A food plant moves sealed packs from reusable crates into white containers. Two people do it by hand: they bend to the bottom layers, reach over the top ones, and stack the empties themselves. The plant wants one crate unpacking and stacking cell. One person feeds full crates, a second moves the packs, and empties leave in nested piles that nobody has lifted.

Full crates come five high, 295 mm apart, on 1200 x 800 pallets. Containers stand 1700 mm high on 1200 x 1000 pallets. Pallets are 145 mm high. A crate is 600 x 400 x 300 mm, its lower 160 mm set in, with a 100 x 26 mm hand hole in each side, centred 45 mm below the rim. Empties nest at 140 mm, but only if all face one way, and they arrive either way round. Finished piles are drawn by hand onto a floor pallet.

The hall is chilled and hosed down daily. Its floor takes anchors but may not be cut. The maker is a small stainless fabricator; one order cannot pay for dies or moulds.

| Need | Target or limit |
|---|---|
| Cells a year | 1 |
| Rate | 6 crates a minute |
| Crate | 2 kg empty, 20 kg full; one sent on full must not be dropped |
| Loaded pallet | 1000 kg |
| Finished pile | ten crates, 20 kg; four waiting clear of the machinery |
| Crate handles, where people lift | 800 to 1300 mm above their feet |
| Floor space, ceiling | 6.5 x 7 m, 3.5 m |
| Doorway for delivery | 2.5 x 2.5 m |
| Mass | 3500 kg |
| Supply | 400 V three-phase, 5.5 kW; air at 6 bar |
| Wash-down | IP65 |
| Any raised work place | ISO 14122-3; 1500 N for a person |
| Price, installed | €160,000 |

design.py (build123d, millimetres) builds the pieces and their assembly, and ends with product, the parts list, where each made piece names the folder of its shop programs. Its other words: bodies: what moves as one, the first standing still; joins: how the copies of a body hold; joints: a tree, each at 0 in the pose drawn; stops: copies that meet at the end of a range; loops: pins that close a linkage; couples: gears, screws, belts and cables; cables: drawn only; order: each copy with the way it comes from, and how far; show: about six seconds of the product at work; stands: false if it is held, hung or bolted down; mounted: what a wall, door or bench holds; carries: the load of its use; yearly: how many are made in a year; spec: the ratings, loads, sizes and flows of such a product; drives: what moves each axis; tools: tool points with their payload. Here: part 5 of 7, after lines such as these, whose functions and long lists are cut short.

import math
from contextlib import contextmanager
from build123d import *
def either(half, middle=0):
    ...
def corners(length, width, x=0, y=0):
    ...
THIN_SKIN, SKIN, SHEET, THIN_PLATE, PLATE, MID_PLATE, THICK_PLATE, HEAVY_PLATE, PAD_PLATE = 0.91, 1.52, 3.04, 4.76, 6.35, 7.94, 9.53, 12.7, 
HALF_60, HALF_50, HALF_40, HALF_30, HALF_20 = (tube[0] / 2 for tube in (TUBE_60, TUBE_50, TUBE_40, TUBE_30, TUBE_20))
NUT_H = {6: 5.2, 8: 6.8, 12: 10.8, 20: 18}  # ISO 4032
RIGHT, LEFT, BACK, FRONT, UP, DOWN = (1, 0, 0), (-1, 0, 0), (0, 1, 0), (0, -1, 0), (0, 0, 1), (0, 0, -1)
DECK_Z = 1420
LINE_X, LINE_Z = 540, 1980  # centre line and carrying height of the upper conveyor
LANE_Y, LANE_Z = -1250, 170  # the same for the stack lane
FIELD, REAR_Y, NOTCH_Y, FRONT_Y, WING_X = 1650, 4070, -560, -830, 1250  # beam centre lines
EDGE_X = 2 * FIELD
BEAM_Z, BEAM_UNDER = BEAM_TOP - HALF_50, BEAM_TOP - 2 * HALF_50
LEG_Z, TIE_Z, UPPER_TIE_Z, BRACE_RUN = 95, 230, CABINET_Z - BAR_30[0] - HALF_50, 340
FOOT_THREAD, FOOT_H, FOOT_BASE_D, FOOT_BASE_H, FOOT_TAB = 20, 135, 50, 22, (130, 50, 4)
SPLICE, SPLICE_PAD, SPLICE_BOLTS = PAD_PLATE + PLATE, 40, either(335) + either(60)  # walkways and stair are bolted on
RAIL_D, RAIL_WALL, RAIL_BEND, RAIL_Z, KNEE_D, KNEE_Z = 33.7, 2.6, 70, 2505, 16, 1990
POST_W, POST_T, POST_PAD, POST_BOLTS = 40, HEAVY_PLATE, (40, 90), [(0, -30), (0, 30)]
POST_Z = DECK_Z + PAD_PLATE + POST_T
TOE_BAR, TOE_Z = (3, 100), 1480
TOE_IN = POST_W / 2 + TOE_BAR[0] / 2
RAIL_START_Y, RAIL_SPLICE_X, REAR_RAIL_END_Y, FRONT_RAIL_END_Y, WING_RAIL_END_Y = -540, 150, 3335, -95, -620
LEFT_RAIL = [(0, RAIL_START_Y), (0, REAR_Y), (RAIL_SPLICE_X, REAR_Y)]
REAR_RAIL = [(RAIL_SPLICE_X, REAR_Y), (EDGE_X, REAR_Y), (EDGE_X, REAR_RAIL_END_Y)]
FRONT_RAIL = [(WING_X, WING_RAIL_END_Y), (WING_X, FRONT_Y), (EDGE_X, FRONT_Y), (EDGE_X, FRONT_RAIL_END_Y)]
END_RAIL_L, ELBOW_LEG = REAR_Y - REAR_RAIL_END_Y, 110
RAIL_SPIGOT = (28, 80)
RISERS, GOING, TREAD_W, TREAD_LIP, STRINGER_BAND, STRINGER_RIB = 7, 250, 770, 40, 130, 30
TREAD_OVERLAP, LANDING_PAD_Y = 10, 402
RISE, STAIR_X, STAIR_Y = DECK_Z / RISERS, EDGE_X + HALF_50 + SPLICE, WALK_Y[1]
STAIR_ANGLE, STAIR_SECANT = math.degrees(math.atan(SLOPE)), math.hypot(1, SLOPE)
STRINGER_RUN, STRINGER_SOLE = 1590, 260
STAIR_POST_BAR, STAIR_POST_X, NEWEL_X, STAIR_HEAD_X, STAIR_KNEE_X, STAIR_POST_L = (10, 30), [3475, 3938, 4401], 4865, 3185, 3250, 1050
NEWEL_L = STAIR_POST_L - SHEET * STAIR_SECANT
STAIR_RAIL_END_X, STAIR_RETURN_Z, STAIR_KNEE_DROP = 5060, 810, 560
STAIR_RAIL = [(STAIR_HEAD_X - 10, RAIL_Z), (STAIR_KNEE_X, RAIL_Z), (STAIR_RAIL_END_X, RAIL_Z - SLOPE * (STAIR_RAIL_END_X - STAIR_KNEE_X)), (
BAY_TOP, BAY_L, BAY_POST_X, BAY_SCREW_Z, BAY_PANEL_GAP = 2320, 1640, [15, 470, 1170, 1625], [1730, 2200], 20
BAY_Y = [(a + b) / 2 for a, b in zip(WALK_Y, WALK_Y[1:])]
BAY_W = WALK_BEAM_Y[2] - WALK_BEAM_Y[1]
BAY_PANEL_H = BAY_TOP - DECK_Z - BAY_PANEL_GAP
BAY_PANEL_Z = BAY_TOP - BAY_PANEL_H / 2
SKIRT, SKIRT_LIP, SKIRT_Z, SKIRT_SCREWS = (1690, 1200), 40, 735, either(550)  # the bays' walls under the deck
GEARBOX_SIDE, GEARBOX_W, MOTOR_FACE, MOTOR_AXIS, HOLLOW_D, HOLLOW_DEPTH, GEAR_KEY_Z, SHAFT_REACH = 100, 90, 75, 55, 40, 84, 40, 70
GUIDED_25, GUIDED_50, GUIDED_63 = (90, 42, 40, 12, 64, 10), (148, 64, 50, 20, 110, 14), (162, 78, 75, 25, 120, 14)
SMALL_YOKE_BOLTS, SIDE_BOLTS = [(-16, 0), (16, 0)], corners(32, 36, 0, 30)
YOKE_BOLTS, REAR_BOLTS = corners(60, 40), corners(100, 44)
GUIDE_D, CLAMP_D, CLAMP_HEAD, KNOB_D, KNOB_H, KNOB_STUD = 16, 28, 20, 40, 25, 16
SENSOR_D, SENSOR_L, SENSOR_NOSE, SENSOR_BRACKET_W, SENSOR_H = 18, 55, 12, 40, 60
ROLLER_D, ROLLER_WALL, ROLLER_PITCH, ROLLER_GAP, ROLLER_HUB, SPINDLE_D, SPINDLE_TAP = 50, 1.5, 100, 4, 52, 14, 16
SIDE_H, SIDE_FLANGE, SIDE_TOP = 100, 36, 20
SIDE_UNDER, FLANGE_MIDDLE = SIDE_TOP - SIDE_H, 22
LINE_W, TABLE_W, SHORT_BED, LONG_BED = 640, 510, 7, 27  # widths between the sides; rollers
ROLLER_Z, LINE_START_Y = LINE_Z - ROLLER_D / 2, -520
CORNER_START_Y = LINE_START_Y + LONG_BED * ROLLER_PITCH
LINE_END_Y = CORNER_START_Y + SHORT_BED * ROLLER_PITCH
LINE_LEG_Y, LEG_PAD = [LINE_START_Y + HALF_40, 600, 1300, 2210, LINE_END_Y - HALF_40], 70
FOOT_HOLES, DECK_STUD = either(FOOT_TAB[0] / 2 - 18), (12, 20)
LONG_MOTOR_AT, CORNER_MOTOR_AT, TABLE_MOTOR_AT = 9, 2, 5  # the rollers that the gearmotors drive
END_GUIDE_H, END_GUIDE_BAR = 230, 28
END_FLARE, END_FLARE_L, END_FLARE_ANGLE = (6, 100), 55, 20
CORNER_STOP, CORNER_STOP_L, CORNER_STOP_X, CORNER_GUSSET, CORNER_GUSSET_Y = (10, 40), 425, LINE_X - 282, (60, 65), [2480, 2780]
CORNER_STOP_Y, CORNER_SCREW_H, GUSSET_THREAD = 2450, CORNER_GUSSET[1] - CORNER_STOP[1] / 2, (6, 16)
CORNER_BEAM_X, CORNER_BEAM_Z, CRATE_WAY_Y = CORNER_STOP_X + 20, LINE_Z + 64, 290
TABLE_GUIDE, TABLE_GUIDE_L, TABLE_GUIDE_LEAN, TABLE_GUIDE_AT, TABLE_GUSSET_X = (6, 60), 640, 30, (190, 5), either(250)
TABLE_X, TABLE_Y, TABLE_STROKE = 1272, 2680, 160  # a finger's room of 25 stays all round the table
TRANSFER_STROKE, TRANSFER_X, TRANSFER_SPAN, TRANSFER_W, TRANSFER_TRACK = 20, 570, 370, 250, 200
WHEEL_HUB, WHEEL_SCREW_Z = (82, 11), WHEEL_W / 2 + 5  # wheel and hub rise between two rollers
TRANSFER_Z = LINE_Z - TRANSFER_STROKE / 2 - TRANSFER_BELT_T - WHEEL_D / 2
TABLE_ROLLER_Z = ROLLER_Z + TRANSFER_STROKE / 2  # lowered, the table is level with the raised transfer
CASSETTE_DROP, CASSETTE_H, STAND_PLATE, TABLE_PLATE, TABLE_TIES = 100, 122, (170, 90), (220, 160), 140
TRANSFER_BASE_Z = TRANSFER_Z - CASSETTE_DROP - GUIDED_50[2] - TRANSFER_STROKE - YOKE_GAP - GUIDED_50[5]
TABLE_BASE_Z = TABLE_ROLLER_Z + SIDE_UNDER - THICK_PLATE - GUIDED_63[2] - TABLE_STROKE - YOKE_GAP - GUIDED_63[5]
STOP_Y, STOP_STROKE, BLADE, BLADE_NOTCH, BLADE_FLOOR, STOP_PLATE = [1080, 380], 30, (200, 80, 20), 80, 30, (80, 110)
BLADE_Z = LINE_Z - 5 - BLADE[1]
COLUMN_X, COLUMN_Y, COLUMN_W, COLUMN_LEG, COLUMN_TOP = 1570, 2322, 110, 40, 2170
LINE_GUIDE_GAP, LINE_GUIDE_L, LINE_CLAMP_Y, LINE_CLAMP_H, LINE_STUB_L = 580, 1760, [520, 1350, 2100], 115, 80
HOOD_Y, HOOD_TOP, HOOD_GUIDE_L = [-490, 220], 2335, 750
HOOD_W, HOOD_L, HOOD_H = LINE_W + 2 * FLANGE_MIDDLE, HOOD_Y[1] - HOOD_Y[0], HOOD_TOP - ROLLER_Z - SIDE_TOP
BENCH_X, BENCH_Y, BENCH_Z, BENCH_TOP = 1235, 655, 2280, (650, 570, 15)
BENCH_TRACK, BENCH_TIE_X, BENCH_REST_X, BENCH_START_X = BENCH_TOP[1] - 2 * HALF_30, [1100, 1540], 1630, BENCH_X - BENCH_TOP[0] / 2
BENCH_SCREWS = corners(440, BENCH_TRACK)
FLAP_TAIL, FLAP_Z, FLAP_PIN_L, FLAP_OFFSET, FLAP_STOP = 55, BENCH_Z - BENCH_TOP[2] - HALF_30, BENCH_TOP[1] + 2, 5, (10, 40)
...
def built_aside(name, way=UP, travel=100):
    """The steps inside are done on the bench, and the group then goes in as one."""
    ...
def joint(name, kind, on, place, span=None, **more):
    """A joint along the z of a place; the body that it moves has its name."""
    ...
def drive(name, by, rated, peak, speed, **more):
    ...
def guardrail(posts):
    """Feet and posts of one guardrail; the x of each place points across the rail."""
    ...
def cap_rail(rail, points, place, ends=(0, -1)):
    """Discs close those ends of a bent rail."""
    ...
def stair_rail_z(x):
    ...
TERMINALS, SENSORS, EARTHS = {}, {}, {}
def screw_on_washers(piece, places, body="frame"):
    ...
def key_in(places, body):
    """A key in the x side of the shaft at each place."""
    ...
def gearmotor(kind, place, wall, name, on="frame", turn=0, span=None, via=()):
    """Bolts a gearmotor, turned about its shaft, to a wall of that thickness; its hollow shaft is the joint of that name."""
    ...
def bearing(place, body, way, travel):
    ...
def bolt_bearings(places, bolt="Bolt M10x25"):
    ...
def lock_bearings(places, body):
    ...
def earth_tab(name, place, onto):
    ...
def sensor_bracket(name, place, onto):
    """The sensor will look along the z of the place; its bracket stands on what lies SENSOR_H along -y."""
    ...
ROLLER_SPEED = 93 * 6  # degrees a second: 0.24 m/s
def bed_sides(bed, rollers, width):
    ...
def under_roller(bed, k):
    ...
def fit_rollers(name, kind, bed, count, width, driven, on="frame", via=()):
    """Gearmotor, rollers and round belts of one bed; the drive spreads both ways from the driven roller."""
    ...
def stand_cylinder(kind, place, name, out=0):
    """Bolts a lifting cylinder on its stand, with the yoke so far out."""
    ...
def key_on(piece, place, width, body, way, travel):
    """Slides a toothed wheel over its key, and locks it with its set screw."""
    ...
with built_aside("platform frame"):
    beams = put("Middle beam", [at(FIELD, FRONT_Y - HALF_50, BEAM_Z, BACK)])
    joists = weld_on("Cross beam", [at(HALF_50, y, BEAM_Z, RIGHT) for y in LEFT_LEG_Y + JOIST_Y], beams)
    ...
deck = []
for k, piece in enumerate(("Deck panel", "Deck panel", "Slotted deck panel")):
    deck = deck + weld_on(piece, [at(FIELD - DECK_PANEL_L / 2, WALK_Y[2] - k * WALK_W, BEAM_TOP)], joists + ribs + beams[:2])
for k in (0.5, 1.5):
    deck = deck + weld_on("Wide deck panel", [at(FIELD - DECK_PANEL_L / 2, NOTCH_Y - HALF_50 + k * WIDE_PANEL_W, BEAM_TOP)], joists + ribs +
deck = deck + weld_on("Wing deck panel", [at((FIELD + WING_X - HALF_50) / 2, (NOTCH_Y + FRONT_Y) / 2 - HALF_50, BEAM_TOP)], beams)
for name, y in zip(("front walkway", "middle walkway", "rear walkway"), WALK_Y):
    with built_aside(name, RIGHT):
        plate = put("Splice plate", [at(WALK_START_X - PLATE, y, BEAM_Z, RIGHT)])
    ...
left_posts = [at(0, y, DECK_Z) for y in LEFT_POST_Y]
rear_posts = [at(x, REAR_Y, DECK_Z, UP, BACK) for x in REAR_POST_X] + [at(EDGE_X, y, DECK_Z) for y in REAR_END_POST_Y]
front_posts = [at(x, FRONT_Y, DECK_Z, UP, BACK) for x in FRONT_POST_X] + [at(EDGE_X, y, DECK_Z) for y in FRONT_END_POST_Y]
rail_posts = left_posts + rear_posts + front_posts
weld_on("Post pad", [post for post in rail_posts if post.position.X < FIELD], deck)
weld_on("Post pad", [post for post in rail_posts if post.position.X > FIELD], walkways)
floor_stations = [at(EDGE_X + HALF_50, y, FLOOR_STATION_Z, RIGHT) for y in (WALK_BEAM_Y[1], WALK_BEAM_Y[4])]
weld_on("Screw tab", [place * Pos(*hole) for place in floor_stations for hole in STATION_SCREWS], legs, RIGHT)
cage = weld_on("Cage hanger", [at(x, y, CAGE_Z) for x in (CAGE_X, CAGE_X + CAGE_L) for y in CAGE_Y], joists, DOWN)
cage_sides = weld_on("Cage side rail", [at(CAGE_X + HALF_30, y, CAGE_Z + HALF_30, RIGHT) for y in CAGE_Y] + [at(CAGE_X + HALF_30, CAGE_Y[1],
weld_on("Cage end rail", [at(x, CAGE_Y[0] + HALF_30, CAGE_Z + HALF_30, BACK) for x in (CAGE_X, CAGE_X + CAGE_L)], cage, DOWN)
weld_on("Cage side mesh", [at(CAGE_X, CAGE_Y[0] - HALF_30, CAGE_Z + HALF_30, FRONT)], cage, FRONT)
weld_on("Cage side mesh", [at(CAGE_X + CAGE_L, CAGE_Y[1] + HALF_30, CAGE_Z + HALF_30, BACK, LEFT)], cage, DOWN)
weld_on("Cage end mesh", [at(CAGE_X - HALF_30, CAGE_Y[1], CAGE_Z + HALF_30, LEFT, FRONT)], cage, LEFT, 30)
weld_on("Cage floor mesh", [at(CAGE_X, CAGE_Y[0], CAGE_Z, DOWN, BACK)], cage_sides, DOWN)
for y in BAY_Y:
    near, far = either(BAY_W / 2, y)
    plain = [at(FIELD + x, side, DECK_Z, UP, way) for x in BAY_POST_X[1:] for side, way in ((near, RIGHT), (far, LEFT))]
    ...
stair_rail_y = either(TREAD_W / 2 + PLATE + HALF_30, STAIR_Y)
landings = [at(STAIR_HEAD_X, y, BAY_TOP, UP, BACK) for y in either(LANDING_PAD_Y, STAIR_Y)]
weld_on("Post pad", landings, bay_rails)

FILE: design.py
with built_aside("stair", RIGHT):
    stringers = put("Stringer", [at(STAIR_X, STAIR_Y - TREAD_W / 2, 0, FRONT)])
    treads = weld_on("Tread", [at(STAIR_X + (k - 0.5) * GOING - TREAD_OVERLAP / 2, STAIR_Y, DECK_Z - k * RISE, DOWN, BACK) for k in range(1, RISERS)], stringers, BACK)
    stringers = stringers + weld_on("Stringer", [at(STAIR_X, STAIR_Y + TREAD_W / 2 + PLATE, 0, FRONT)], treads, BACK)
    weld_on("Splice plate", [at(STAIR_X - PLATE, STAIR_Y, BEAM_Z, RIGHT)], stringers, LEFT)
    ANCHORED += weld_on("Stair sole", [at(STAIR_X + STRINGER_RUN - STRINGER_SOLE / 2, y, 0) for y in either(TREAD_W / 2 + PLATE / 2, STAIR_Y)], stringers, DOWN)
    post_drop = STAIR_POST_L + RAIL_D / 2 * STAIR_SECANT
    stair_posts = weld_on("Stair post", [at(x, y, stair_rail_z(x) - post_drop) for x in STAIR_POST_X for y in stair_rail_y], stringers)
    newels = weld_on("Newel post", [at(NEWEL_X, y, stair_rail_z(NEWEL_X) - post_drop) for y in stair_rail_y], stringers)
    caps = weld_on("Newel cap", [place * Pos(0, 0, NEWEL_L) * Rot(0, STAIR_ANGLE, 0) for place in PLACES["Newel post"]], newels)
    stair_posts = stair_posts + newels + caps
    weld_on("Stair knee rail", [at(STAIR_X, y, stair_rail_z(STAIR_X) - STAIR_KNEE_DROP, (GOING, 0, -RISE), BACK) for y in either(TREAD_W / 2 + PLATE - KNEE_D / 2, STAIR_Y)], stair_posts)
    handrails = weld_on("Stair handrail", [at(0, y, 0, FRONT) for y in stair_rail_y], stair_posts)
    for y in stair_rail_y:
        cap_rail(handrails, STAIR_RAIL, at(0, y, 0, FRONT))
    posts = weld_on("Landing post", [at(STAIR_HEAD_X, y, BAY_TOP + PAD_PLATE + POST_T) for y in stair_rail_y], handrails, DOWN)
    weld_on("Post foot", [place * Pos(0, 0, PAD_PLATE) for place in landings], posts, DOWN)
screw_in("Bolt M12x20", splice_spots(EDGE_X, STAIR_Y, SPLICE))

# Guardrails: the rear handrail slides onto a spigot in the left one
with built_aside("left guardrail"):
    posts = guardrail(left_posts)
    knee = weld_on("Left knee rail", [at(0, RAIL_START_Y, KNEE_Z, BACK)], posts, FRONT, REAR_Y - RAIL_START_Y)
    weld_on("Knee rail elbow", [at(0, REAR_Y, KNEE_Z, UP, FRONT)], knee)
    rail = weld_on("Left handrail", [at(0, 0, RAIL_Z)], posts)
    cap_rail(rail, LEFT_RAIL, at(0, 0, RAIL_Z), [0])
    weld_on("Rail spigot", [at(RAIL_SPLICE_X, REAR_Y, RAIL_Z - RAIL_D / 2 + RAIL_WALL + RAIL_SPIGOT[0] / 2, RIGHT)], rail, RIGHT)
    weld_on("Left toe board", [at(TOE_IN, RAIL_START_Y, TOE_Z, BACK)], posts, RIGHT)
with built_aside("rear guardrail", RIGHT, RAIL_SPIGOT[1]):
    posts = guardrail(rear_posts)
    knee = weld_on("Rear knee rail", [at(ELBOW_LEG, REAR_Y, KNEE_Z, RIGHT)], posts, LEFT, EDGE_X)
    knee = knee + weld_on("End knee rail", [at(EDGE_X, REAR_RAIL_END_Y, KNEE_Z, BACK)], posts, FRONT, END_RAIL_L)
    weld_on("Knee rail elbow", [at(EDGE_X, REAR_Y, KNEE_Z, UP, LEFT)], knee)
    cap_rail(weld_on("Rear handrail", [at(0, 0, RAIL_Z)], posts), REAR_RAIL, at(0, 0, RAIL_Z), [-1])
    weld_on("Rear toe board", [at(POST_W / 2, REAR_Y - TOE_IN, TOE_Z, RIGHT)], posts, FRONT)
weld_on("End toe board", [at(EDGE_X - TOE_IN, REAR_RAIL_END_Y, TOE_Z, BACK)], posts, LEFT)  # last, as it can't slide over the pads
with built_aside("front guardrail"):
    posts = guardrail(front_posts)
    knee = weld_on("Front knee rail", [at(WING_X, FRONT_Y, KNEE_Z, RIGHT)], posts, LEFT, EDGE_X - WING_X)
    knee = knee + weld_on("End knee rail", [at(EDGE_X, FRONT_RAIL_END_Y, KNEE_Z, FRONT)], posts, BACK, END_RAIL_L)
    weld_on("Knee rail elbow", [at(EDGE_X, FRONT_Y, KNEE_Z)], knee)
    cap_rail(weld_on("Front handrail", [at(0, 0, RAIL_Z)], posts), FRONT_RAIL, at(0, 0, RAIL_Z))
    weld_on("Front toe board", [at(WING_X, FRONT_Y + TOE_IN, TOE_Z, RIGHT)], posts, BACK)
    weld_on("End toe board", [at(EDGE_X - TOE_IN, FRONT_RAIL_END_Y, TOE_Z, FRONT)], posts, LEFT)
for post in rail_posts + landings:
    screw_in("Bolt M8x25", [post * Pos(x, y, POST_Z - DECK_Z) for x, y in POST_BOLTS])

# Under the deck each bay has a skirt on either side, and a light curtain and a stop station at its mouth
for y, inner in zip(BAY_Y, (FRONT, BACK)):
    for way in (BACK, FRONT):
        face = y - way[1] * (BAY_W / 2 - HALF_50)
        skirt = put("Bay skirt", [at((FIELD + EDGE_X) / 2, face, SKIRT_Z, way)], way, 50)
        if way == inner:
            join(put("Cable bush", [at(EDGE_X, face + way[1] * SKIRT_LIP / 2, SKIRT_Z + SKIRT[1] / 2)], UP, 20), skirt, "press")
        screw_in("Button screw M6x10", [at(FIELD, face + way[1] * THIN_SKIN, SKIRT_Z + z, way) for z in SKIRT_SCREWS])
        bar = at(EDGE_X, face, SKIRT_Z, UP, way) * Pos(THIN_SKIN + CURTAIN[0] / 2, 0)
        put("Bay curtain" if way == inner else "Bay mirror", [bar], way, 50)
        screw_in("Cap screw M6x40", [bar * at(CURTAIN[0] / 2, 0, z, RIGHT) for z in SKIRT_SCREWS])
put("Stop station", [place * Pos(0, 0, THICK_PLATE) for place in floor_stations], RIGHT, 20)
screw_in("Cap screw M6x10", [place * Pos(*hole, THICK_PLATE + STATION_FLANGE) for place in floor_stations for hole in STATION_SCREWS])

# Stands of the corner transfer and the loading table
transfer_base, table_base = at(TRANSFER_X, TABLE_Y, TRANSFER_BASE_Z), at(TABLE_X, TABLE_Y, TABLE_BASE_Z)
stands = weld_on("Transfer stand", [at(TRANSFER_X, TABLE_Y, DECK_Z)], deck) + weld_on("Table stand", [at(TABLE_X, TABLE_Y, DECK_Z)], deck)
weld_on("Stand plate", [base * Pos(0, 0, -MID_PLATE) for base in (transfer_base, table_base)], stands)
column = weld_on("Table column", [at(COLUMN_X, COLUMN_Y, DECK_Z, BACK, UP)], deck)
sensor_bracket("loading point", at(COLUMN_X - SENSOR_BRACKET_W / 2, COLUMN_Y, COLUMN_TOP + SENSOR_H, BACK, LEFT), column)

# Frame of the long conveyor and the corner: it stands on levelling feet, on studs in the deck
long_bed, corner_bed = (at(LINE_X - LINE_W / 2, y, ROLLER_Z, RIGHT) for y in (LINE_START_Y, CORNER_START_Y))
line_feet = [at(x, y, DECK_Z + PLATE, UP, BACK) for x in either(LINE_W / 2 - HALF_40 - 5, LINE_X) for y in LINE_LEG_Y]
studs = [foot * Pos(x, 0) for foot in line_feet for x in FOOT_HOLES]
weld_on("Weld stud", studs, weld_on("Foot pad", [foot * Pos(0, 0, -PLATE) for foot in line_feet], deck))
with built_aside("conveyor frame", UP, 500):
    line_legs = put("Conveyor leg", [foot * Pos(0, 0, LEG_Z) for foot in line_feet])
    weld_on("Foot plate", [foot * Pos(0, 0, LEG_Z - HEAVY_PLATE) for foot in line_feet], line_legs, DOWN)
    stop_tie_y = [y - GUIDED_25[1] / 2 - PLATE - HALF_40 for y in STOP_Y]
    ties = weld_on("Conveyor tie", [at(LINE_X - LINE_W / 2, y, ROLLER_Z + SIDE_UNDER + HALF_40, RIGHT) for y in LINE_LEG_Y], line_legs)
    sides = weld_on("Long conveyor side", bed_sides(long_bed, LONG_BED, LINE_W), ties)
    sides = sides + weld_on("Short conveyor side", bed_sides(corner_bed, SHORT_BED, LINE_W), ties + sides)
    ties = ties + weld_on("Conveyor tie", [at(LINE_X - LINE_W / 2, y, ROLLER_Z + SIDE_UNDER + HALF_40, RIGHT) for y in stop_tie_y], sides)
    weld_on("Motor plate", [under_roller(long_bed, LONG_MOTOR_AT), under_roller(corner_bed, CORNER_MOTOR_AT)], sides, RIGHT)
    end_guide = weld_on("End guide", [at(LINE_X, LINE_END_Y + PLATE, ROLLER_Z + SIDE_UNDER, FRONT)], ties, BACK)
    mouth = Pos(LINE_X + LINE_W / 2 + SHEET, LINE_END_Y + PLATE / 2, ROLLER_Z + SIDE_UNDER + END_GUIDE_H - END_FLARE[1] / 2)
    weld_on("End flare", [mouth * Rot(0, 0, END_FLARE_ANGLE) * at(0, 0, 0, RIGHT)], end_guide, RIGHT)
    stop_places = [at(LINE_X, y, BLADE_Z - yoke_face(GUIDED_25, STOP_STROKE)) for y in STOP_Y]
    stop_walls = [place * at(0, -GUIDED_25[1] / 2, 0, FRONT) for place in stop_places]
    weld_on("Stop plate", stop_walls, ties)
    flange_x, flange_z = either(HOOD_W / 2, LINE_X), ROLLER_Z + SIDE_TOP
    weld_on("Line clamp post", [at(x, y, flange_z) for x in flange_x for y in LINE_CLAMP_Y], sides)
    for name, y in (("first stop", STOP_Y[0] + 100), ("second stop", STOP_Y[1] + 330), ("crate way", CRATE_WAY_Y)):
        sensor_bracket(name, at(flange_x[0], y, flange_z + SENSOR_H, RIGHT), sides)
    sensor_bracket("corner", at(CORNER_BEAM_X, LINE_END_Y + 2 * PLATE, CORNER_BEAM_Z, FRONT), end_guide)
    weld_on("Corner gusset", [at(CORNER_STOP_X - CORNER_STOP[0], y + HEAVY_PLATE / 2, flange_z, FRONT) for y in CORNER_GUSSET_Y], sides)

    guide_z = flange_z + LINE_CLAMP_H
    for name, sign, out, inward in (("left guide", -1, LEFT, RIGHT), ("right guide", 1, RIGHT, LEFT)):
        with built_aside(name, inward, LINE_STUB_L):
            rod = put("Line guide", [at(LINE_X + sign * (LINE_GUIDE_GAP + GUIDE_D) / 2, CORNER_START_Y, guide_z, (0, 0, sign), FRONT)])
            weld_on("Line guide stub", [at(LINE_X + sign * (LINE_GUIDE_GAP / 2 + GUIDE_D), y, guide_z, out) for y in LINE_CLAMP_Y], rod, out)
    hood = weld_on("Hood post", [at(x, y, flange_z) for x in flange_x for y in HOOD_Y], sides)
    stubs = weld_on("Hood guide stub", [at(x, y, guide_z, way) for x, way in zip(either(HOOD_W / 2 - HALF_20, LINE_X), (RIGHT, LEFT)) for y in HOOD_Y], hood)
    weld_on("Hood guide", [at(LINE_X + sign * (LINE_GUIDE_GAP + GUIDE_D) / 2, HOOD_Y[0] - HALF_20 + HOOD_GUIDE_L, guide_z, (0, 0, sign), FRONT) for sign in (-1, 1)], stubs)
    bows = weld_on("Hood bow", [at(flange_x[0] - HALF_20, y, HOOD_TOP - HALF_20, RIGHT) for y in HOOD_Y], hood)
    weld_on("Hood rail", [at(x, HOOD_Y[0] + HALF_20, HOOD_TOP - HALF_20, BACK) for x in flange_x], bows)
    weld_on("Hood roof mesh", [at(flange_x[1], HOOD_Y[0], HOOD_TOP, UP, BACK)], bows)
    weld_on("Hood side mesh", [at(flange_x[0] - HALF_20, HOOD_Y[1], flange_z, LEFT, FRONT), at(flange_x[1] + HALF_20, HOOD_Y[0], flange_z, RIGHT)], hood)
    weld_on("Hood floor mesh", [at(flange_x[0], LINE_LEG_Y[0] + HALF_40, ROLLER_Z + SIDE_UNDER, DOWN, BACK)], sides, DOWN)
    put("Star knob", [at(x, y, guide_z + GUIDE_D / 2 + KNOB_STUD) for x in flange_x for y in LINE_CLAMP_Y])
    level_on_feet(line_feet)
put("Nut M12", [stud * Pos(0, 0, FOOT_TAB[2]) for stud in studs], [(0, 0, 30), (700, 0, 0)])

# Work table: a flap, which stands open past centre and leaves the packer a way 615 wide
flap_spots, bench_sides = [(FLAP_X + FLAP_OFFSET, y) for y in either(FLAP_PIN_L / 2 + HALF_40, BENCH_Y)], either(BENCH_TRACK / 2, BENCH_Y)
pads = weld_on("Leg pad", [at(x, y, DECK_Z) for x, y in flap_spots], deck)
posts = weld_on("Flap post", [at(x, y, DECK_Z + PLATE) for x, y in flap_spots], pads)
caps = weld_on("Flap post cap", [at(x, y, FLAP_Z - FLAP_EAR_H - SHEET) for x, y in flap_spots], posts)
weld_on("Flap ear", [at(FLAP_X, y + THICK_PLATE / 2, FLAP_Z, FRONT) for y in either((FLAP_PIN_L + THICK_PLATE) / 2, BENCH_Y)], caps)
flap_stop = weld_on("Flap stop", [at(FLAP_X + FLAP_OFFSET + HALF_40 + FLAP_STOP[0] / 2, BENCH_Y, FLAP_Z - FLAP_TAIL, BACK)], posts, RIGHT)
pads = weld_on("Leg pad", [at(FIELD - LEG_PAD / 2, y, DECK_Z) for y in bench_sides], deck)
posts = weld_on("Bench leg", [at(BENCH_REST_X, y, DECK_Z + PLATE) for y in bench_sides], pads)
weld_on("Bench tie", [at(BENCH_REST_X, bench_sides[0] + HALF_30, FLAP_Z - FLAP_TAIL, BACK)], posts, LEFT)
flap_rests = weld_on("Small cap", [at(BENCH_REST_X, y, FLAP_Z - HALF_30 - SKIN) for y in bench_sides], posts)
with built_aside("flap"):
    bench = put("Bench rail", [at(BENCH_START_X, y, FLAP_Z, RIGHT, UP) for y in bench_sides], body="flap")
    weld_on("Bench tie", [at(x, bench_sides[0] + HALF_30, FLAP_Z, BACK) for x in BENCH_TIE_X], bench, body="flap")
    tails, _ = (weld_on("Small cap", [at(x, y, FLAP_Z, way) for y in bench_sides], bench, way, body="flap") for x, way in ((BENCH_START_X, LEFT), (BENCH_REST_X + HALF_20, RIGHT)))
    set_rivet_nuts([at(BENCH_X + x, BENCH_Y + y, BENCH_Z - BENCH_TOP[2]) for x, y in BENCH_SCREWS], bench * 2, "flap")
    bench_top = put("Bench top", [at(BENCH_X, BENCH_Y, BENCH_Z - BENCH_TOP[2])], body="flap")
    screw_in("Sunk screw M6x25", [at(BENCH_X + x, BENCH_Y + y, BENCH_Z) for x, y in BENCH_SCREWS], "flap")
    put("Flap pin", [at(FLAP_X, BENCH_Y - FLAP_PIN_L / 2, FLAP_Z, BACK)], FRONT, FLAP_PIN_L)
screw_in("Bolt M8x25", [at(FLAP_X, BENCH_Y + way[1] * (FLAP_PIN_L / 2 + THICK_PLATE), FLAP_Z, way) for way in (FRONT, BACK)])
joint("flap", "hinge", "frame", at(FLAP_X, BENCH_Y, FLAP_Z, FRONT), (0, FLAP_OPEN))
STOPS += [{"joint": "flap", "at": 0, "between": [bench[0], flap_rests[0]]}, {"joint": "flap", "at": FLAP_OPEN, "between": tails[:1] + flap_stop}]

# Bay panels
for y, end_panel, stations in zip(BAY_Y, ("Bay end panel", "Loader end panel"), ([STATION_AT], [STATION_AT, LOADER_STATION_AT])):
    for panel in (at(FIELD + BAY_L / 2, y - BAY_W / 2 - HALF_30, BAY_PANEL_Z, FRONT), at(FIELD + BAY_L / 2, y + BAY_W / 2 + HALF_30, BAY_PANEL_Z, BACK, LEFT)):
        put("Bay side panel", [panel], UP, BAY_PANEL_H)
        screw_in("Button screw M6x10", [panel * Pos(x - BAY_L / 2, z - BAY_PANEL_Z, SKIN) for x in BAY_POST_X for z in BAY_SCREW_Z])
    panel = at(FIELD, y, BAY_PANEL_Z, LEFT, FRONT)
    put(end_panel, [panel], UP, BAY_PANEL_H)
    screw_in("Button screw M6x10", [panel * Pos(x, z - BAY_PANEL_Z, SKIN) for x in either(BAY_W / 2) for z in BAY_SCREW_Z])
    put("Stop station", [panel * Pos(*spot, SKIN) for spot in stations], LEFT, 20)
    screw_in("Cap screw M6x16", [panel * Pos(*spot, SKIN + STATION_FLANGE) * Pos(*hole) for spot in stations for hole in STATION_SCREWS])
    put("Nut M6", [panel * Pos(*spot, -NUT_H[6]) * Pos(*hole) for spot in stations for hole in STATION_SCREWS], RIGHT, 20)

# Stops: 295 N at 6 bar
for name, place, wall in zip(("first stop", "second stop"), stop_places, stop_walls):
    unit = step(lay("Stop cylinder", [place]) + lay("Stop yoke", [place], name))
    screw_in("Cap screw M6x16", [wall * Pos(x, y, PLATE) for x, y in SIDE_BOLTS])
    yoke = place * Pos(0, 0, yoke_face(GUIDED_25, STOP_STROKE))
    put("Stop blade", [yoke * at(0, BLADE[2] / 2, 0, FRONT)], body=name)
    screw_on_washers("Cap screw M6x40", [yoke * Pos(x, y, BLADE_FLOOR) for x, y in SMALL_YOKE_BOLTS], name)
    joint(name, "slide", "frame", place, (0, STOP_STROKE))
    drive(name, unit, 295, 295, 100)

# Corner transfer: two belts rise 10 above the rollers
unit = stand_cylinder("Transfer", transfer_base, "transfer lift")
joint("transfer lift", "slide", "frame", transfer_base, (0, TRANSFER_STROKE))
drive("transfer lift", unit, 1178, 1178, 50)
transfer_axes = [at(x, TABLE_Y - TRANSFER_W / 2, TRANSFER_Z, BACK) for x in either(TRANSFER_SPAN / 2, TRANSFER_X)]
tracks, transfer_wheels = [Pos(0, 0, z) for z in either(TRANSFER_TRACK / 2, TRANSFER_W / 2)], []
with built_aside("transfer", UP, 250):
    put("Transfer cassette", [at(TRANSFER_X, TABLE_Y, TRANSFER_Z - CASSETTE_DROP)], body="transfer lift")
    for name, kind, place in zip(("transfer belts", "transfer return"), ("Motor", "Return"), transfer_axes):
        with built_aside(name):
            unit = step(lay(f"{kind} spindle", [place], "transfer lift") + lay(f"{kind} roller", [place], name))
            for track, way in zip(tracks, (FRONT, BACK)):
                wheel = at(*(place * track).position, (0, -way[1], 0))
                transfer_wheels += put("Transfer wheel", [wheel], way, 80, name)
                screw_in("Set screw M6x16", [wheel * at(out[0] * WHEEL_HUB[0] / 2, out[1] * WHEEL_HUB[0] / 2, WHEEL_SCREW_Z, out) for out in (RIGHT, FRONT)], name)
        join(transfer_wheels[-2:], unit[1:], "press")
        joint(name, "hinge", "transfer lift", place)
        if kind == "Motor":
            drive(name, unit, 6, 12, 165)
    stub, *tapped_ends = [place * end * Pos(0, 0, THIN_PLATE) for place in transfer_axes for end in (at(0, 0, 0, DOWN), Pos(0, 0, TRANSFER_W))]
    screw_in("Bolt M8x16", tapped_ends, "transfer lift")
    put("Nut M12", [stub], FRONT, 30, "transfer lift")
    belts = put("Transfer belt", [transfer_axes[0] * track for track in tracks], "wound", body="transfer lift")  # laid round the wheels and butt welded
COUPLES.append({"follows": "transfer return", "drive": "transfer belts", "between": [transfer_wheels[2], transfer_wheels[0]], "belt": belts[0]})
screw_in("Bolt M8x16", [at(TRANSFER_X + x, TABLE_Y + y, TRANSFER_Z - CASSETTE_DROP + THIN_PLATE) for x, y in YOKE_BOLTS], "transfer lift")

unit = stand_cylinder("Table", table_base, "table lift", TABLE_STROKE)
joint("table lift", "slide", "frame", table_base, (-TABLE_STROKE, 0))
drive("table lift", unit, 1870, 1870, 150)
table_bed = at(TABLE_X - SHORT_BED * ROLLER_PITCH / 2, TABLE_Y + TABLE_W / 2, TABLE_ROLLER_Z + TABLE_STROKE, FRONT)
table_under = TABLE_ROLLER_Z + TABLE_STROKE + SIDE_UNDER

with built_aside("loading table"):
    plate = put("Table plate", [at(TABLE_X, TABLE_Y, table_under - THICK_PLATE)], body="table lift")
    table_ties = weld_on("Table tie", [at(x, TABLE_Y - TABLE_W / 2, table_under + HALF_40, BACK) for x in either(TABLE_TIES / 2, TABLE_X)], plate, body="table lift")
    table_sides = weld_on("Short conveyor side", bed_sides(table_bed, SHORT_BED, TABLE_W), table_ties, body="table lift")
    weld_on("Motor plate", [under_roller(table_bed, TABLE_MOTOR_AT)], table_sides, DOWN, body="table lift")
    guide_foot = at(TABLE_X, TABLE_Y + TABLE_GUIDE_AT[0], TABLE_TOP + TABLE_GUIDE_AT[1], RIGHT)
    weld_on("Table gusset", [guide_foot * Pos(0, 0, x - HEAVY_PLATE / 2) for x in TABLE_GUSSET_X], table_sides, body="table lift")
screw_in("Bolt M8x20", [at(TABLE_X + x, TABLE_Y + y, table_under) for x, y in YOKE_BOLTS], "table lift", room=40)

# Rollers and their drives. A round belt passes 95 N dry and 65 wet; the line's friction rollers ask 45 under two held crates
fit_rollers("table", "Table", table_bed, SHORT_BED, TABLE_W, TABLE_MOTOR_AT, "table lift")
fit_rollers("corner", "Line", corner_bed, SHORT_BED, LINE_W, CORNER_MOTOR_AT, via=[(0, -10, 30), (-1000, 0, 0)])  # in over the knee rail
fit_rollers("line", "Friction", long_bed, LONG_BED, LINE_W, LONG_MOTOR_AT)

# Corner stop and table guide are screwed on, so that the rollers under them lift out
put("Corner stop", [at(CORNER_STOP_X - CORNER_STOP[0] / 2, CORNER_STOP_Y, flange_z + CORNER_SCREW_H, BACK)])
screw_in("Sunk screw M6x20", [at(CORNER_STOP_X, y, flange_z + CORNER_SCREW_H, RIGHT) for y in CORNER_GUSSET_Y])
table_guide = guide_foot * Rot(0, 0, -TABLE_GUIDE_LEAN) * Pos(-TABLE_GUIDE[0] / 2, TABLE_GUIDE[1] / 2)
put("Table guide", [table_guide], FRONT, body="table lift")
screw_in("Sunk screw M6x20", [table_guide * at(-TABLE_GUIDE[0] / 2, 0, z, LEFT) for z in TABLE_GUSSET_X], "table lift")

# Stack lane. It is driven from the tower, so each chain is jacked to 250 N, above the 140 that seven piles ask: neither run goes slack
lane_faces, sprockets = either(LANE_W / 2, LANE_Y), []
with built_aside("lane"):
    lane_ties = put("Lane tie", [at(x, lane_faces[0], LANE_TIE_Z, BACK) for x in LANE_TIE_X])
    lane_sides = weld_on("Lane front side", [at(LANE_X[0], lane_faces[0], LANE_SHAFT_Z, FRONT)], lane_ties, FRONT)
    lane_sides = lane_sides + weld_on("Lane rear side", [at(LANE_X[0], lane_faces[1] + THICK_PLATE, LANE_SHAFT_Z, FRONT)], lane_ties, BACK)
    lane_sides = lane_sides + weld_on("Lane tail side", [at(LANE_X[1], y, LANE_SHAFT_Z, FRONT) for y in (lane_faces[0], lane_faces[1] + THICK_PLATE)], lane_ties + lane_sides)
    carriers = weld_on("Chain carrier", [at(CARRIER_X, y, CARRIER_TOP - HALF_30, RIGHT, UP) for y in CHAIN_Y], lane_ties)
    hangers = weld_on("Return hanger", [at(x, LANE_Y, LANE_TIE_Z - HALF_40, DOWN) for x in LANE_TIE_X], lane_ties, DOWN)
    weld_on("Return rod", [at(x, LANE_Y, RETURN_ROD_Z, BACK) for x in LANE_TIE_X], hangers, DOWN)
    earth_tab("lane", at(LINE_X, lane_faces[1] + THICK_PLATE, LANE_SHAFT_Z, BACK, LEFT), lane_sides)
    take_ups = [at(LANE_X[1], LANE_Y + way[1] * (LANE_W / 2 + THICK_PLATE), LANE_SHAFT_Z, way) for way in (FRONT, BACK)]
    jacks = [place * at(-LANE_SIDE_H / 2, 0, JACK_AXIS, LEFT, FRONT) for place in take_ups]
    weld_on("Jack lug", [jack * Pos(0, 0, -TAKE_UP[0]) for jack in jacks], lane_sides)
    lane_feet = [(x, y) for x in LANE_FOOT_X for y in either(LANE_W / 2 + THICK_PLATE + HALF_50, LANE_Y)]
    weld_on("Foot plate", [at(x, y, LEG_Z - HEAVY_PLATE) for x, y in lane_feet], lane_sides)
    sensor_bracket("lane end", at(LANE_TIE_X[-1], lane_faces[1] + MID_PLATE, LANE_SHAFT_Z + LANE_SIDE_H / 2 + SENSOR_H, FRONT), lane_sides)
    level_on_feet([at(x, y, 0) for x, y in lane_feet])
    set_rivet_nuts([at(CARRIER_X + x, y, CARRIER_TOP) for x in CARRIER_SCREWS for y in CHAIN_Y], carriers * len(CARRIER_SCREWS))
    put("Wear strip", [at(CARRIER_X + x, y, CARRIER_TOP + WEAR_STRIP[1] / 2, RIGHT, UP) for x in STRIP_STARTS for y in CHAIN_Y])
    screw_in("Sunk screw M6x20", [at(CARRIER_X + x, y, CARRIER_TOP + WEAR_STRIP[1] - 1) for x in CARRIER_SCREWS for y in CHAIN_Y])
    for name, piece, x, count in (("lane", "Lane drive shaft", LANE_X[0], 1), ("lane return", "Lane return shaft", LANE_X[1], 2)):
        seats = [at(x, y, LANE_SHAFT_Z, way) for y, way in zip(lane_faces, (BACK, FRONT))][:count]
        with built_aside(f"{name} shaft", UP, 150):
            put(piece, [at(x, LANE_Y, LANE_SHAFT_Z, BACK)], body=name)
            for y, way in zip(CHAIN_Y, (FRONT, BACK)):
                sprockets += key_on("Sprocket", at(x, y, LANE_SHAFT_Z, way), SPROCKET_W, name, way, 300)
            for seat in seats:
                bearing(seat, name, axis_of(seat, DOWN), 50)
            lock_bearings(seats, name)
            if count == 1:
                key_in([at(x, LANE_Y + LANE_GEAR_KEY, LANE_SHAFT_Z, BACK)], name)
        if count == 1:
            bolt_bearings(seats)
    for place in take_ups:
        put("Take up plate", [place], axis_of(place))
    bolt_bearings(seats, "Bolt M10x35")
    put("Nut M8", [jack * Pos(0, 0, HEAVY_PLATE - TAKE_UP[0]) for jack in jacks], LEFT, 20)
    screw_in("Bolt M8x45", [jack * Pos(0, 0, JACK_SCREW_L) for jack in jacks])
    drive("lane", gearmotor("Lane", at(LANE_X[0], lane_faces[1] + THICK_PLATE, LANE_SHAFT_Z, BACK), THICK_PLATE, "lane", turn=180), 110, 160, 115)
    chains = put("Lane chain", [at(LANE_X[0], y, LANE_SHAFT_Z, BACK) for y in CHAIN_Y], "wound")  # laid round both sprockets, and closed by a connecting link
joint("lane return", "hinge", "frame", at(LANE_X[1], LANE_Y, LANE_SHAFT_Z, BACK))
COUPLES.append({"follows": "lane return", "drive": "lane", "between": [sprockets[2], sprockets[0]], "belt": chains[0]})

with built_aside("lane rail"):
    soles = put("Base plate", [at(x, FENCE_Y, 0) for x in FENCE_X])
    posts = weld_on("Fence post", [at(x, FENCE_Y, THICK_PLATE) for x in FENCE_X], soles)
    bars = weld_on("Fence bar", [at(FENCE_X[0] + HALF_50, FENCE_Y, z, RIGHT) for z in FENCE_BAR_Z], posts, FRONT)
    weld_on("Post cap", [at(x, FENCE_Y, FENCE_H - SHEET) for x in FENCE_X], posts)
    weld_on("Fence upright", [at(x, FENCE_Y, FENCE_BAR_Z[0] + HALF_40) for x in FENCE_UPRIGHT_X], bars, FRONT)
    weld_on("Fence clamp post", [at(x, FENCE_Y, z - HALF_40, DOWN, BACK) for x in FENCE_CLAMP_X for z in FENCE_BAR_Z], bars, DOWN)
    stay = weld_on("Muting stay", [at(MUTING_X + HALF_30, FENCE_Y, FENCE_BAR_Z[1], RIGHT)], posts, FRONT)
    mast = weld_on("Muting post", [at(MUTING_X, FENCE_Y, LEG_Z)], stay, LEFT)
    weld_on("Foot plate", [at(MUTING_X, FENCE_Y, LEG_Z - HEAVY_PLATE)], mast, DOWN)
    sensor_bracket("lane step", at(MUTING_X, FENCE_Y - PLATE / 2, MUTING_TOP + SENSOR_H, BACK, LEFT), mast)
    level_on_feet([at(MUTING_X, FENCE_Y, 0)])
    for name, bar_z in zip(("lower lane guide", "upper lane guide"), FENCE_BAR_Z):
        z = bar_z - HALF_40 - FENCE_CLAMP_H
        with built_aside(name, BACK, FENCE_STUB_L):
            rod = put("Fence guide", [at(FENCE_GUIDE_X[0], FENCE_GUIDE_Y, z, DOWN)])
            weld_on("Fence guide stub", [at(x, FENCE_GUIDE_Y - GUIDE_D / 2, z, FRONT) for x in FENCE_CLAMP_X], rod, FRONT)
        put("Fence knob", [at(x, FENCE_Y, z - GUIDE_D / 2 - KNOB_STUD, DOWN) for x in FENCE_CLAMP_X], DOWN, 30)
ANCHORED += soles
with built_aside("end stand"):
    stand_top = put("Stand top", [at(STAND_X, LANE_Y, STAND_Z, DOWN)])
    posts = weld_on("Stand leg", [at(x, y, PLATE) for x, y in corners(*STAND_LEGS, STAND_X, LANE_Y)], stand_top, DOWN)
    ANCHORED += weld_on("Stand pad", [at(x, y, 0, UP, RIGHT if x < STAND_X else LEFT) for x, y in corners(*STAND_LEGS, STAND_X, LANE_Y)], posts, DOWN)
    sensor_bracket("stand", at(STAND_BEAM_X, LANE_Y + STAND_W / 2 - HALF_20, STAND_Z + SENSOR_H, FRONT), stand_top)

# Tower frame with its guards
tower_spots, shelf_back = [(x, y) for x in TOWER_X for y in TOWER_Y], TOWER_Y[0] - HALF_60
beam_faces, tunnel_sides = either(BEAM_GAP / 2, LINE_X), list(zip(TUNNEL_Y, (BACK, FRONT)))
beam_backs, rear_face = either(BEAM_GAP / 2 + THICK_PLATE, LINE_X), TOWER_Y[1] + HALF_60
lock_place = at(GUARD_X[1] - HALF_50 + INTERLOCK[0] / 2, DOOR_FACE_Y, STRIKE_Z, FRONT)
window = at(GUARD_X[0] - HALF_40, TOWER_Y[1] - GUARD_D / 2, sum(GUARD_RAIL_Z[2:]) / 2, LEFT, FRONT)
sockets = [at(x, ROD_Y, z, way, FRONT) for z, way in ((SHELF_Z, UP), (HEAD_UNDER, DOWN)) for x in ROD_X]
with built_aside("tower", UP, 3000):
    soles = put("Base plate", [at(x, y, 0) for x, y in tower_spots])
    tower = weld_on("Tower post", [at(x, y, THICK_PLATE) for x, y in tower_spots], soles)
    tops = weld_on("Tower beam", [at(TOWER_X[0] + HALF_60, y, HEAD_UNDER - HALF_60, RIGHT) for y in TOWER_Y], tower)
    sill = weld_on("Tower beam", [at(TOWER_X[0] + HALF_60, TOWER_Y[0], SILL_Z, RIGHT)], tower, FRONT)
    weld_on("Tower rear rail", [at(TOWER_X[0] + HALF_60, TOWER_Y[1], z, RIGHT) for z in REAR_RAIL_Z], tower, BACK)
    rails = weld_on("Tower side rail", [at(x, TOWER_Y[0] + HALF_60, z, BACK) for x, z in [(TOWER_X[0], z) for z in LEFT_RAIL_Z] + [(x, ARM_Z) for x in TOWER_X]], tower, LEFT)
    head_rails = weld_on("Tower side rail", [at(x, TOWER_Y[0] + HALF_60, HEAD_UNDER - HALF_40, BACK) for x in either(HEAD_W / 2 - HALF_40, LINE_X)], tops)
    arms = weld_on("Strand arm", [at(x, y, ARM_Z, way) for x, way in zip(either(TOWER_W / 2 - HALF_40, LINE_X), (RIGHT, LEFT)) for y in STRAND_ARM_Y], rails)
    strand_beams = weld_on("Left strand beam", [at(beam_faces[0], STRAND_Y[0], STRAND_Z, LEFT, FRONT)], arms)
    strand_beams = strand_beams + weld_on("Right strand beam", [at(beam_faces[1] + THICK_PLATE, STRAND_Y[0], STRAND_Z, LEFT, FRONT)], arms)
    weld_on("Crate stop", [at(beam_backs[0], CRATE_STOP_Y, STRAND_TOP, FRONT), at(beam_backs[1], CRATE_STOP_Y - THICK_PLATE, STRAND_TOP, BACK, LEFT)], strand_beams)
    weld_on("Screw tab", [at(LINE_X + x, STRAND_Y[0] + y, STRAND_UNDER) for x, y in COVER_SCREWS], strand_beams, DOWN)
    sensor_bracket("tower head", at(beam_backs[0] - PLATE, CRATE_STOP_Y + HEAD_BEAM_AT[0], LINE_Z + HEAD_BEAM_AT[1], RIGHT), strand_beams)
    sensor_bracket("pile top", at(TOWER_X[0], LANE_Y, ARM_Z - HALF_40 - SENSOR_H, RIGHT, FRONT), rails)
    head_plate = weld_on("Head plate", [at(LINE_X, LANE_Y, HEAD_UNDER)], tower + tops + head_rails)
    tower_caps = weld_on("Bright cap", [at(x, y, HEAD_Z) for x, y in tower_spots], head_plate)
    weld_on("Gearmotor hanger", [at(LIFT_GEAR_X, LIFT_Y, LIFT_Z, RIGHT)], head_plate + tops, DOWN)
    weld_on("Rod socket", sockets[2:], head_plate, DOWN)
    weld_on("Bearing hanger", [at(x, LIFT_Y, LIFT_Z, RIGHT) for x in (LIFT_BEARING_X[0] - THICK_PLATE, LIFT_BEARING_X[1])], head_plate + tops, DOWN)
    weld_on("Head lip", [at(HEAD_LIP_X[0], HEAD_FRONT_Y + HALF_30, HEAD_UNDER - HALF_30, RIGHT)], head_plate, FRONT)
    hose_hangers = weld_on("Hose hanger", [at(LINE_X, y, HEAD_UNDER - HOSE_DROP, BACK) for y in HOSE_HANGER_Y], head_plate, DOWN)
    mast = weld_on("Sensor mast", [at(MAST_X, LANE_Y, HEAD_Z)], head_plate)
    sensor_bracket("head home", at(MAST_X + PLATE / 2, LANE_Y, HEAD_Z + MAST_H + SENSOR_H, LEFT, FRONT), mast)
    shelf = weld_on("Idler shelf", [at(LINE_X, shelf_back - SHELF_D / 2, SHELF_Z - THICK_PLATE)], sill, FRONT)
    weld_on("Rod socket", sockets[:2], shelf)
    weld_on("Idler bracket", [at(x + side, LIFT_Y, SHELF_Z, RIGHT) for x in ROD_X for side in (-IDLER_SPAN / 2 - MID_PLATE, IDLER_SPAN / 2)], shelf)
    weld_on("Shelf cheek", [at(x - MID_PLATE / 2, shelf_back - SHELF_D, SHELF_Z, RIGHT) for x in either(SHELF_W / 2 - MID_PLATE, LINE_X)], shelf + sill)
    sensor_bracket("carriage home", at(LINE_X, ROD_Y + 4, SHELF_Z + SENSOR_H, BACK, LEFT), shelf)
    sensor_bracket("carriage top", at(TOWER_X[0], TOWER_Y[0] + HALF_60 + SENSOR_H, FORK_Z + CARRIAGE_RANGE[1], RIGHT, DOWN), tower)

    offs = weld_on("Left stand off", [at(TOWER_X[0] - HALF_60, y, z, LEFT) for y in TOWER_Y for z in GUARD_RAIL_Z[:3]], tower, LEFT)
    left_posts = weld_on("Guard post", [at(GUARD_X[0], TOWER_Y[1], GUARD_Z[0])], offs, LEFT)
    rails = weld_on("Guard rail", [at(GUARD_X[0], GUARD_SIDE_Y + HALF_40, z, BACK) for z in GUARD_RAIL_Z], offs + left_posts, LEFT)
    left_posts = left_posts + weld_on("Guard post", [at(GUARD_X[0], GUARD_SIDE_Y, GUARD_Z[0])], rails, LEFT)
    weld_on("Guard upright", [at(GUARD_X[0], GUARD_UPRIGHT_Y, GUARD_RAIL_Z[2] + HALF_40)], rails, LEFT)
    weld_on("Pane pad", [window * Pos(x, y, -HEAVY_PLATE) for x, y in PANE_BOLTS], rails + left_posts, LEFT)
    stays = weld_on("Guard stay", [at(TOWER_X[1] + STAY_RUN[0] / 2, shelf_back - STAY_RUN[1] / 2, z, (STAY_RUN[0], -STAY_RUN[1], 0), (*STAY_RUN[::-1], 0)) for z in STAY_Z], tower, FRONT)
    door_posts = weld_on("Door post", [at(x, GUARD_FRONT_Y, GUARD_Z[0]) for x in (HINGE_POST_X, GUARD_X[1])], left_posts + stays, FRONT)
    weld_on("Post cap", [at(x, GUARD_FRONT_Y, GUARD_Z[1]) for x in (HINGE_POST_X, GUARD_X[1])], door_posts)
    offs = weld_on("Right stand off", [at(TOWER_X[1] + HALF_60, TOWER_Y[1], z, RIGHT) for z in STAY_Z], tower, RIGHT)
    posts = weld_on("Guard post", [at(GUARD_X[1], TOWER_Y[1], GUARD_Z[0])], offs, RIGHT)
    right_rails = weld_on("Right guard rail", [at(GUARD_X[1], GUARD_FRONT_Y + HALF_50, z, BACK) for z in (TUNNEL_TOP + HALF_20, GUARD_Z[1] - HALF_20)], posts + door_posts, RIGHT)
    tunnel_rails = weld_on("Tunnel rail", [at(TUNNEL_X[0] - HALF_30, y, TUNNEL_TOP - HALF_30, RIGHT) for y in TUNNEL_Y], right_rails, RIGHT)
    weld_on("Tunnel bow", [at(TUNNEL_X[2], TUNNEL_Y[0] + HALF_30, TUNNEL_TOP - HALF_30, BACK)], tunnel_rails)
    jambs = weld_on("Tunnel post", [at(x, y, GUARD_Z[0]) for x in TUNNEL_X[::2] for y in TUNNEL_Y], tunnel_rails, DOWN)
    curtain_posts = weld_on("Curtain post", [at(TUNNEL_X[1], y, GUARD_Z[0], UP, way) for y, way in tunnel_sides], tunnel_rails, DOWN)
    for y, way in tunnel_sides:
        weld_on("Tunnel pad", [at(x, y + way[1] * HALF_30, LANE_SHAFT_Z, way) for x in TUNNEL_X], jambs + curtain_posts, way)
    muting_arm = at(MUTING_ARM_X[0], TUNNEL_Y[0] + HALF_30, MUTING_Z, BACK)
    weld_on("Muting arm", [muting_arm], jambs + curtain_posts, BACK)
    SENSORS.update({f"muting {k + 1}": muting_arm * Pos(x - MUTING_ARM_X[0], 0) for k, x in enumerate(MUTING_BEAM_X)})
    strike = weld_on("Door strike", [at(GUARD_X[1] - HALF_50 - STRIKE[0] / 2, DOOR_FACE_Y + 2 * HALF_30, STRIKE_Z, BACK)], door_posts, FRONT)
    weld_on("Lock pad", [lock_place], door_posts, FRONT)
    earth_tab("tower", at(GUARD_X[1], TOWER_Y[1] + HALF_40, GUARD_RAIL_Z[1], BACK, LEFT), posts)
    weld_on("Hinge pin half", [at(HINGE_X, DOOR_FACE_Y, z) for z in HINGE_Z], door_posts, FRONT)
    weld_on("Left mesh", [at(GUARD_X[0] - HALF_40, TOWER_Y[1], GUARD_RAIL_Z[0], LEFT, FRONT)], left_posts, LEFT)
    weld_on("Rear mesh", [at(TOWER_X[1], rear_face, GUARD_Z[0], BACK, LEFT)], tower, BACK)
    weld_on("Rear strip mesh", [at(x, rear_face, REAR_MESH_TOP, BACK, LEFT) for x in (TOWER_X[0] + REAR_STRIP_W, TOWER_X[1])], tower, BACK)
    weld_on("Rear upper mesh", [at(TOWER_X[1], rear_face, HOOD_TOP, BACK, LEFT)], tower, BACK)
    weld_on("Left corner mesh", [at(TOWER_X[0] - HALF_60, TOWER_Y[1] + HALF_40, GUARD_Z[0], BACK, LEFT)], tower + left_posts, BACK)
    weld_on("Right corner mesh", [at(GUARD_X[1] - HALF_30, TOWER_Y[1] + HALF_40, GUARD_Z[0], BACK, LEFT)], tower + posts, BACK)
    weld_on("Right rear mesh", [at(GUARD_X[1] - HALF_30, TOWER_Y[1] - HALF_40, GUARD_Z[0], LEFT, FRONT)], jambs + posts, LEFT, 30)
    throat_y, throat_z = HOOD_Y[0] - HALF_30, HOOD_TOP - THROAT_H
    throat = weld_on("Throat side mesh", [at(beam_backs[0], throat_y, throat_z, LEFT, FRONT), at(beam_backs[1], throat_y - THROAT_L, throat_z, RIGHT)], strand_beams, BACK)
    weld_on("Throat roof mesh", [at(LINE_X + THROAT_W / 2, throat_y - THROAT_L, HOOD_TOP, UP, BACK)], throat)
    weld_on("Right upper mesh", [at(GUARD_X[1] + HALF_20, GUARD_SIDE_Y, TUNNEL_TOP, RIGHT)], right_rails, RIGHT)
    weld_on("Right lower mesh", [at(GUARD_X[1] + HALF_50, GUARD_FRONT_Y, GUARD_Z[0], RIGHT)], door_posts, RIGHT)
    weld_on("Tunnel side mesh", [at(TUNNEL_X[0], TUNNEL_Y[0] - HALF_30, GUARD_Z[0], FRONT)], jambs + tunnel_rails, RIGHT)
    weld_on("Tunnel side mesh", [at(TUNNEL_END_X, TUNNEL_Y[1] + HALF_30, GUARD_Z[0], BACK, LEFT)], jambs + tunnel_rails, RIGHT)
    weld_on("Tunnel header mesh", [at(TUNNEL_X[1] + HALF_30, TUNNEL_Y[1] - HALF_30, HEADER_Z, LEFT, FRONT)], curtain_posts + tunnel_rails, RIGHT)
    weld_on("Tunnel roof mesh", [at(TUNNEL_END_X, TUNNEL_Y[0], TUNNEL_TOP, UP, BACK)], tunnel_rails)
    weld_on("Top side mesh", [at(x, TOP_MESH_Y[1], HEAD_Z + SHEET) for x in (GUARD_X[0] + HALF_40, GUARD_X[1] - HALF_40 - TOP_SIDE[0])], tower_caps + rails + posts)  # a wire of each lies on every cap
    weld_on("Top front mesh", [at(HINGE_POST_X + HALF_50, TOP_MESH_Y[0], HEAD_Z)], head_plate + door_posts)
    set_rivet_nuts([at(TUNNEL_X[1], y + way[1] * HALF_30, CURTAIN_Z + z, way) for z in CURTAIN_SCREWS for y, way in tunnel_sides], curtain_posts * len(CURTAIN_SCREWS))
    join(put("Hose bush", [place * Pos(x, 0, THIN_PLATE) for x in HOSE_HOLES for place in PLACES["Hose hanger"]], [(0, 20, 0), (0, 0, -200), (0, -1500, 0)]), hose_hangers * 2, "press")
ANCHORED += soles
screw_in("Bolt M8x20", [at(x, y, LANE_SHAFT_Z, way) for x in TUNNEL_X for y, way in zip(lane_faces, (BACK, FRONT))])

# Turning head
head_seat, servo_seat = at(LINE_X, LANE_Y, HEAD_Z), at(LINE_X, LANE_Y, SERVO_Z)
bearing(head_seat, "head turn", UP, 50)
bolt_bearings([head_seat])
put("Mount post", [head_seat * Pos(x, y) for x, y in MOUNT_POSTS])
screw_in("Bolt M8x20", [head_seat * at(x, y, -THICK_PLATE, DOWN) for x, y in MOUNT_POSTS], room=200)
jaws = {"front jaw": at(LINE_X, LANE_Y - JAW_R, JAW_Z, FRONT, RIGHT), "rear jaw": at(LINE_X, LANE_Y + JAW_R, JAW_Z, BACK, LEFT)}
jaw_places = [face * at(0, 0, -yoke_face(GUIDED_25, JAW_STROKE), UP, LEFT) for face in jaws.values()]

with built_aside("head", [(0, 0, -1200), (0, -1300, 0)]):
    jaw_beam = at(LINE_X, LANE_Y, JAW_BEAM_Z)
    hub = put("Head hub", [jaw_beam * Pos(0, 0, THICK_PLATE)], body="head turn")
    weld_on("Head spindle", [servo_seat], hub, body="head turn")
    plate = put("Jaw beam", [jaw_beam], DOWN, body="head turn")
    hose_eye = jaw_beam * at(-JAW_BEAM[0] / 2 - HOSE_DROP, 0, THICK_PLATE - THIN_PLATE, UP, BACK)
    hanger = weld_on("Hose hanger", [hose_eye], plate, LEFT, body="head turn")
    join(put("Hose bush", [hose_eye * Pos(x, 0, THIN_PLATE) for x in HOSE_HOLES], body="head turn"), hanger, "press")
    screw_in("Bolt M8x20", [jaw_beam * at(x, y, 0, DOWN) for x, y in HEAD_HUB_BOLTS], "head turn")
    jaw_units = [step(lay("Jaw cylinder", [place], "head turn") + lay("Jaw yoke", [place], name), DOWN) for name, place in zip(jaws, jaw_places)]
    screw_in("Cap screw M6x20", [place * at(x, -GUIDED_25[1] / 2 - THICK_PLATE, z, FRONT) for place in jaw_places for x, z in SIDE_BOLTS], "head turn")
    for (name, face), unit in zip(jaws.items(), jaw_units):
        with built_aside(name, axis_of(face)):
            put("Jaw plate", [face], body=name)
            put("Jaw finger", [face * at(0, FINGER_Z - JAW_Z, 0, RIGHT, DOWN)], axis_of(face, DOWN), body=name)
            screw_in("Cap screw M6x20", [face * Pos(x, FINGER_Z - JAW_Z, PLATE) for x in FINGER_SCREWS], name)
        screw_in("Cap screw M6x16", [face * Pos(x, y, PLATE) for x, y in SMALL_YOKE_BOLTS], name)
        joint(name, "slide", "head turn", face, (0, JAW_STROKE))
        drive(name, unit, 227, 295, 250)
lock_bearings([head_seat], "head turn")
key_in([servo_seat * Pos(0, 0, GEAR_KEY_Z)], "head turn")
with built_aside("head drive"):
    put("Mount plate", [servo_seat * Pos(0, 0, -THICK_PLATE)])
    drive("head turn", gearmotor("Head", servo_seat, THICK_PLATE, "head turn", span=(-180, 0)), 30, 85, 120, brake=True)
screw_in("Bolt M8x20", [servo_seat * Pos(x, y) for x, y in MOUNT_POSTS])
flag_seat = servo_seat * Pos(0, 0, GEARBOX_W + SEALING_WASHER[2])
put("Sealing washer", [servo_seat * Pos(0, 0, GEARBOX_W)], UP, 20, "head turn")
put("Home flag", [flag_seat], UP, 20, "head turn")
screw_in("Bolt M8x35", [flag_seat * Pos(0, 0, HEAVY_PLATE)], "head turn")

# Support belts
put("Slider bed", [at(x, sum(STRAND_Y) / 2, SLIDER_Z, BACK) for x in either((BEAM_GAP - SLIDER[0]) / 2, LINE_X)], FRONT, 1400)
screw_on_washers("Cap screw M6x55", [at(x, sum(STRAND_Y) / 2 + y, SLIDER_Z, way) for x, way in zip(either(BEAM_GAP / 2 - SLIDER[0], LINE_X), (RIGHT, LEFT)) for y in SLIDER_SCREWS])
strand_pulleys, strand_axis = [], at(0, STRAND_Y[0], STRAND_Z, RIGHT, DOWN)
with built_aside("strand shaft", [(0, 0, -130), (800, 0, 0)]):
    put("Strand shaft", [strand_axis], body="support belts")
    for x, way, hub_way in zip(STRAND_X, (LEFT, RIGHT), (RIGHT, LEFT)):
        strand_pulleys += key_on("Strand pulley", at(x, STRAND_Y[0], STRAND_Z, hub_way, DOWN), PULLEY_W, "support belts", way, 160)
    key_in([strand_axis * Pos(0, 0, STRAND_KEYS[0])], "support belts")
seats = [strand_axis * Pos(0, 0, beam_faces[1] + THICK_PLATE)]
bearing(seats[0], "support belts", RIGHT, 50)
bolt_bearings(seats)
lock_bearings(seats, "support belts")
drive("support belts", gearmotor("Conveyor", at(STRAND_GEAR_X, STRAND_Y[0], STRAND_Z, LEFT, DOWN), THICK_PLATE, "support belts", via=[(250, 0, 0), (0, 0, -200), (900, 0, 0)]), 30, 55, ROLLER_SPEED)
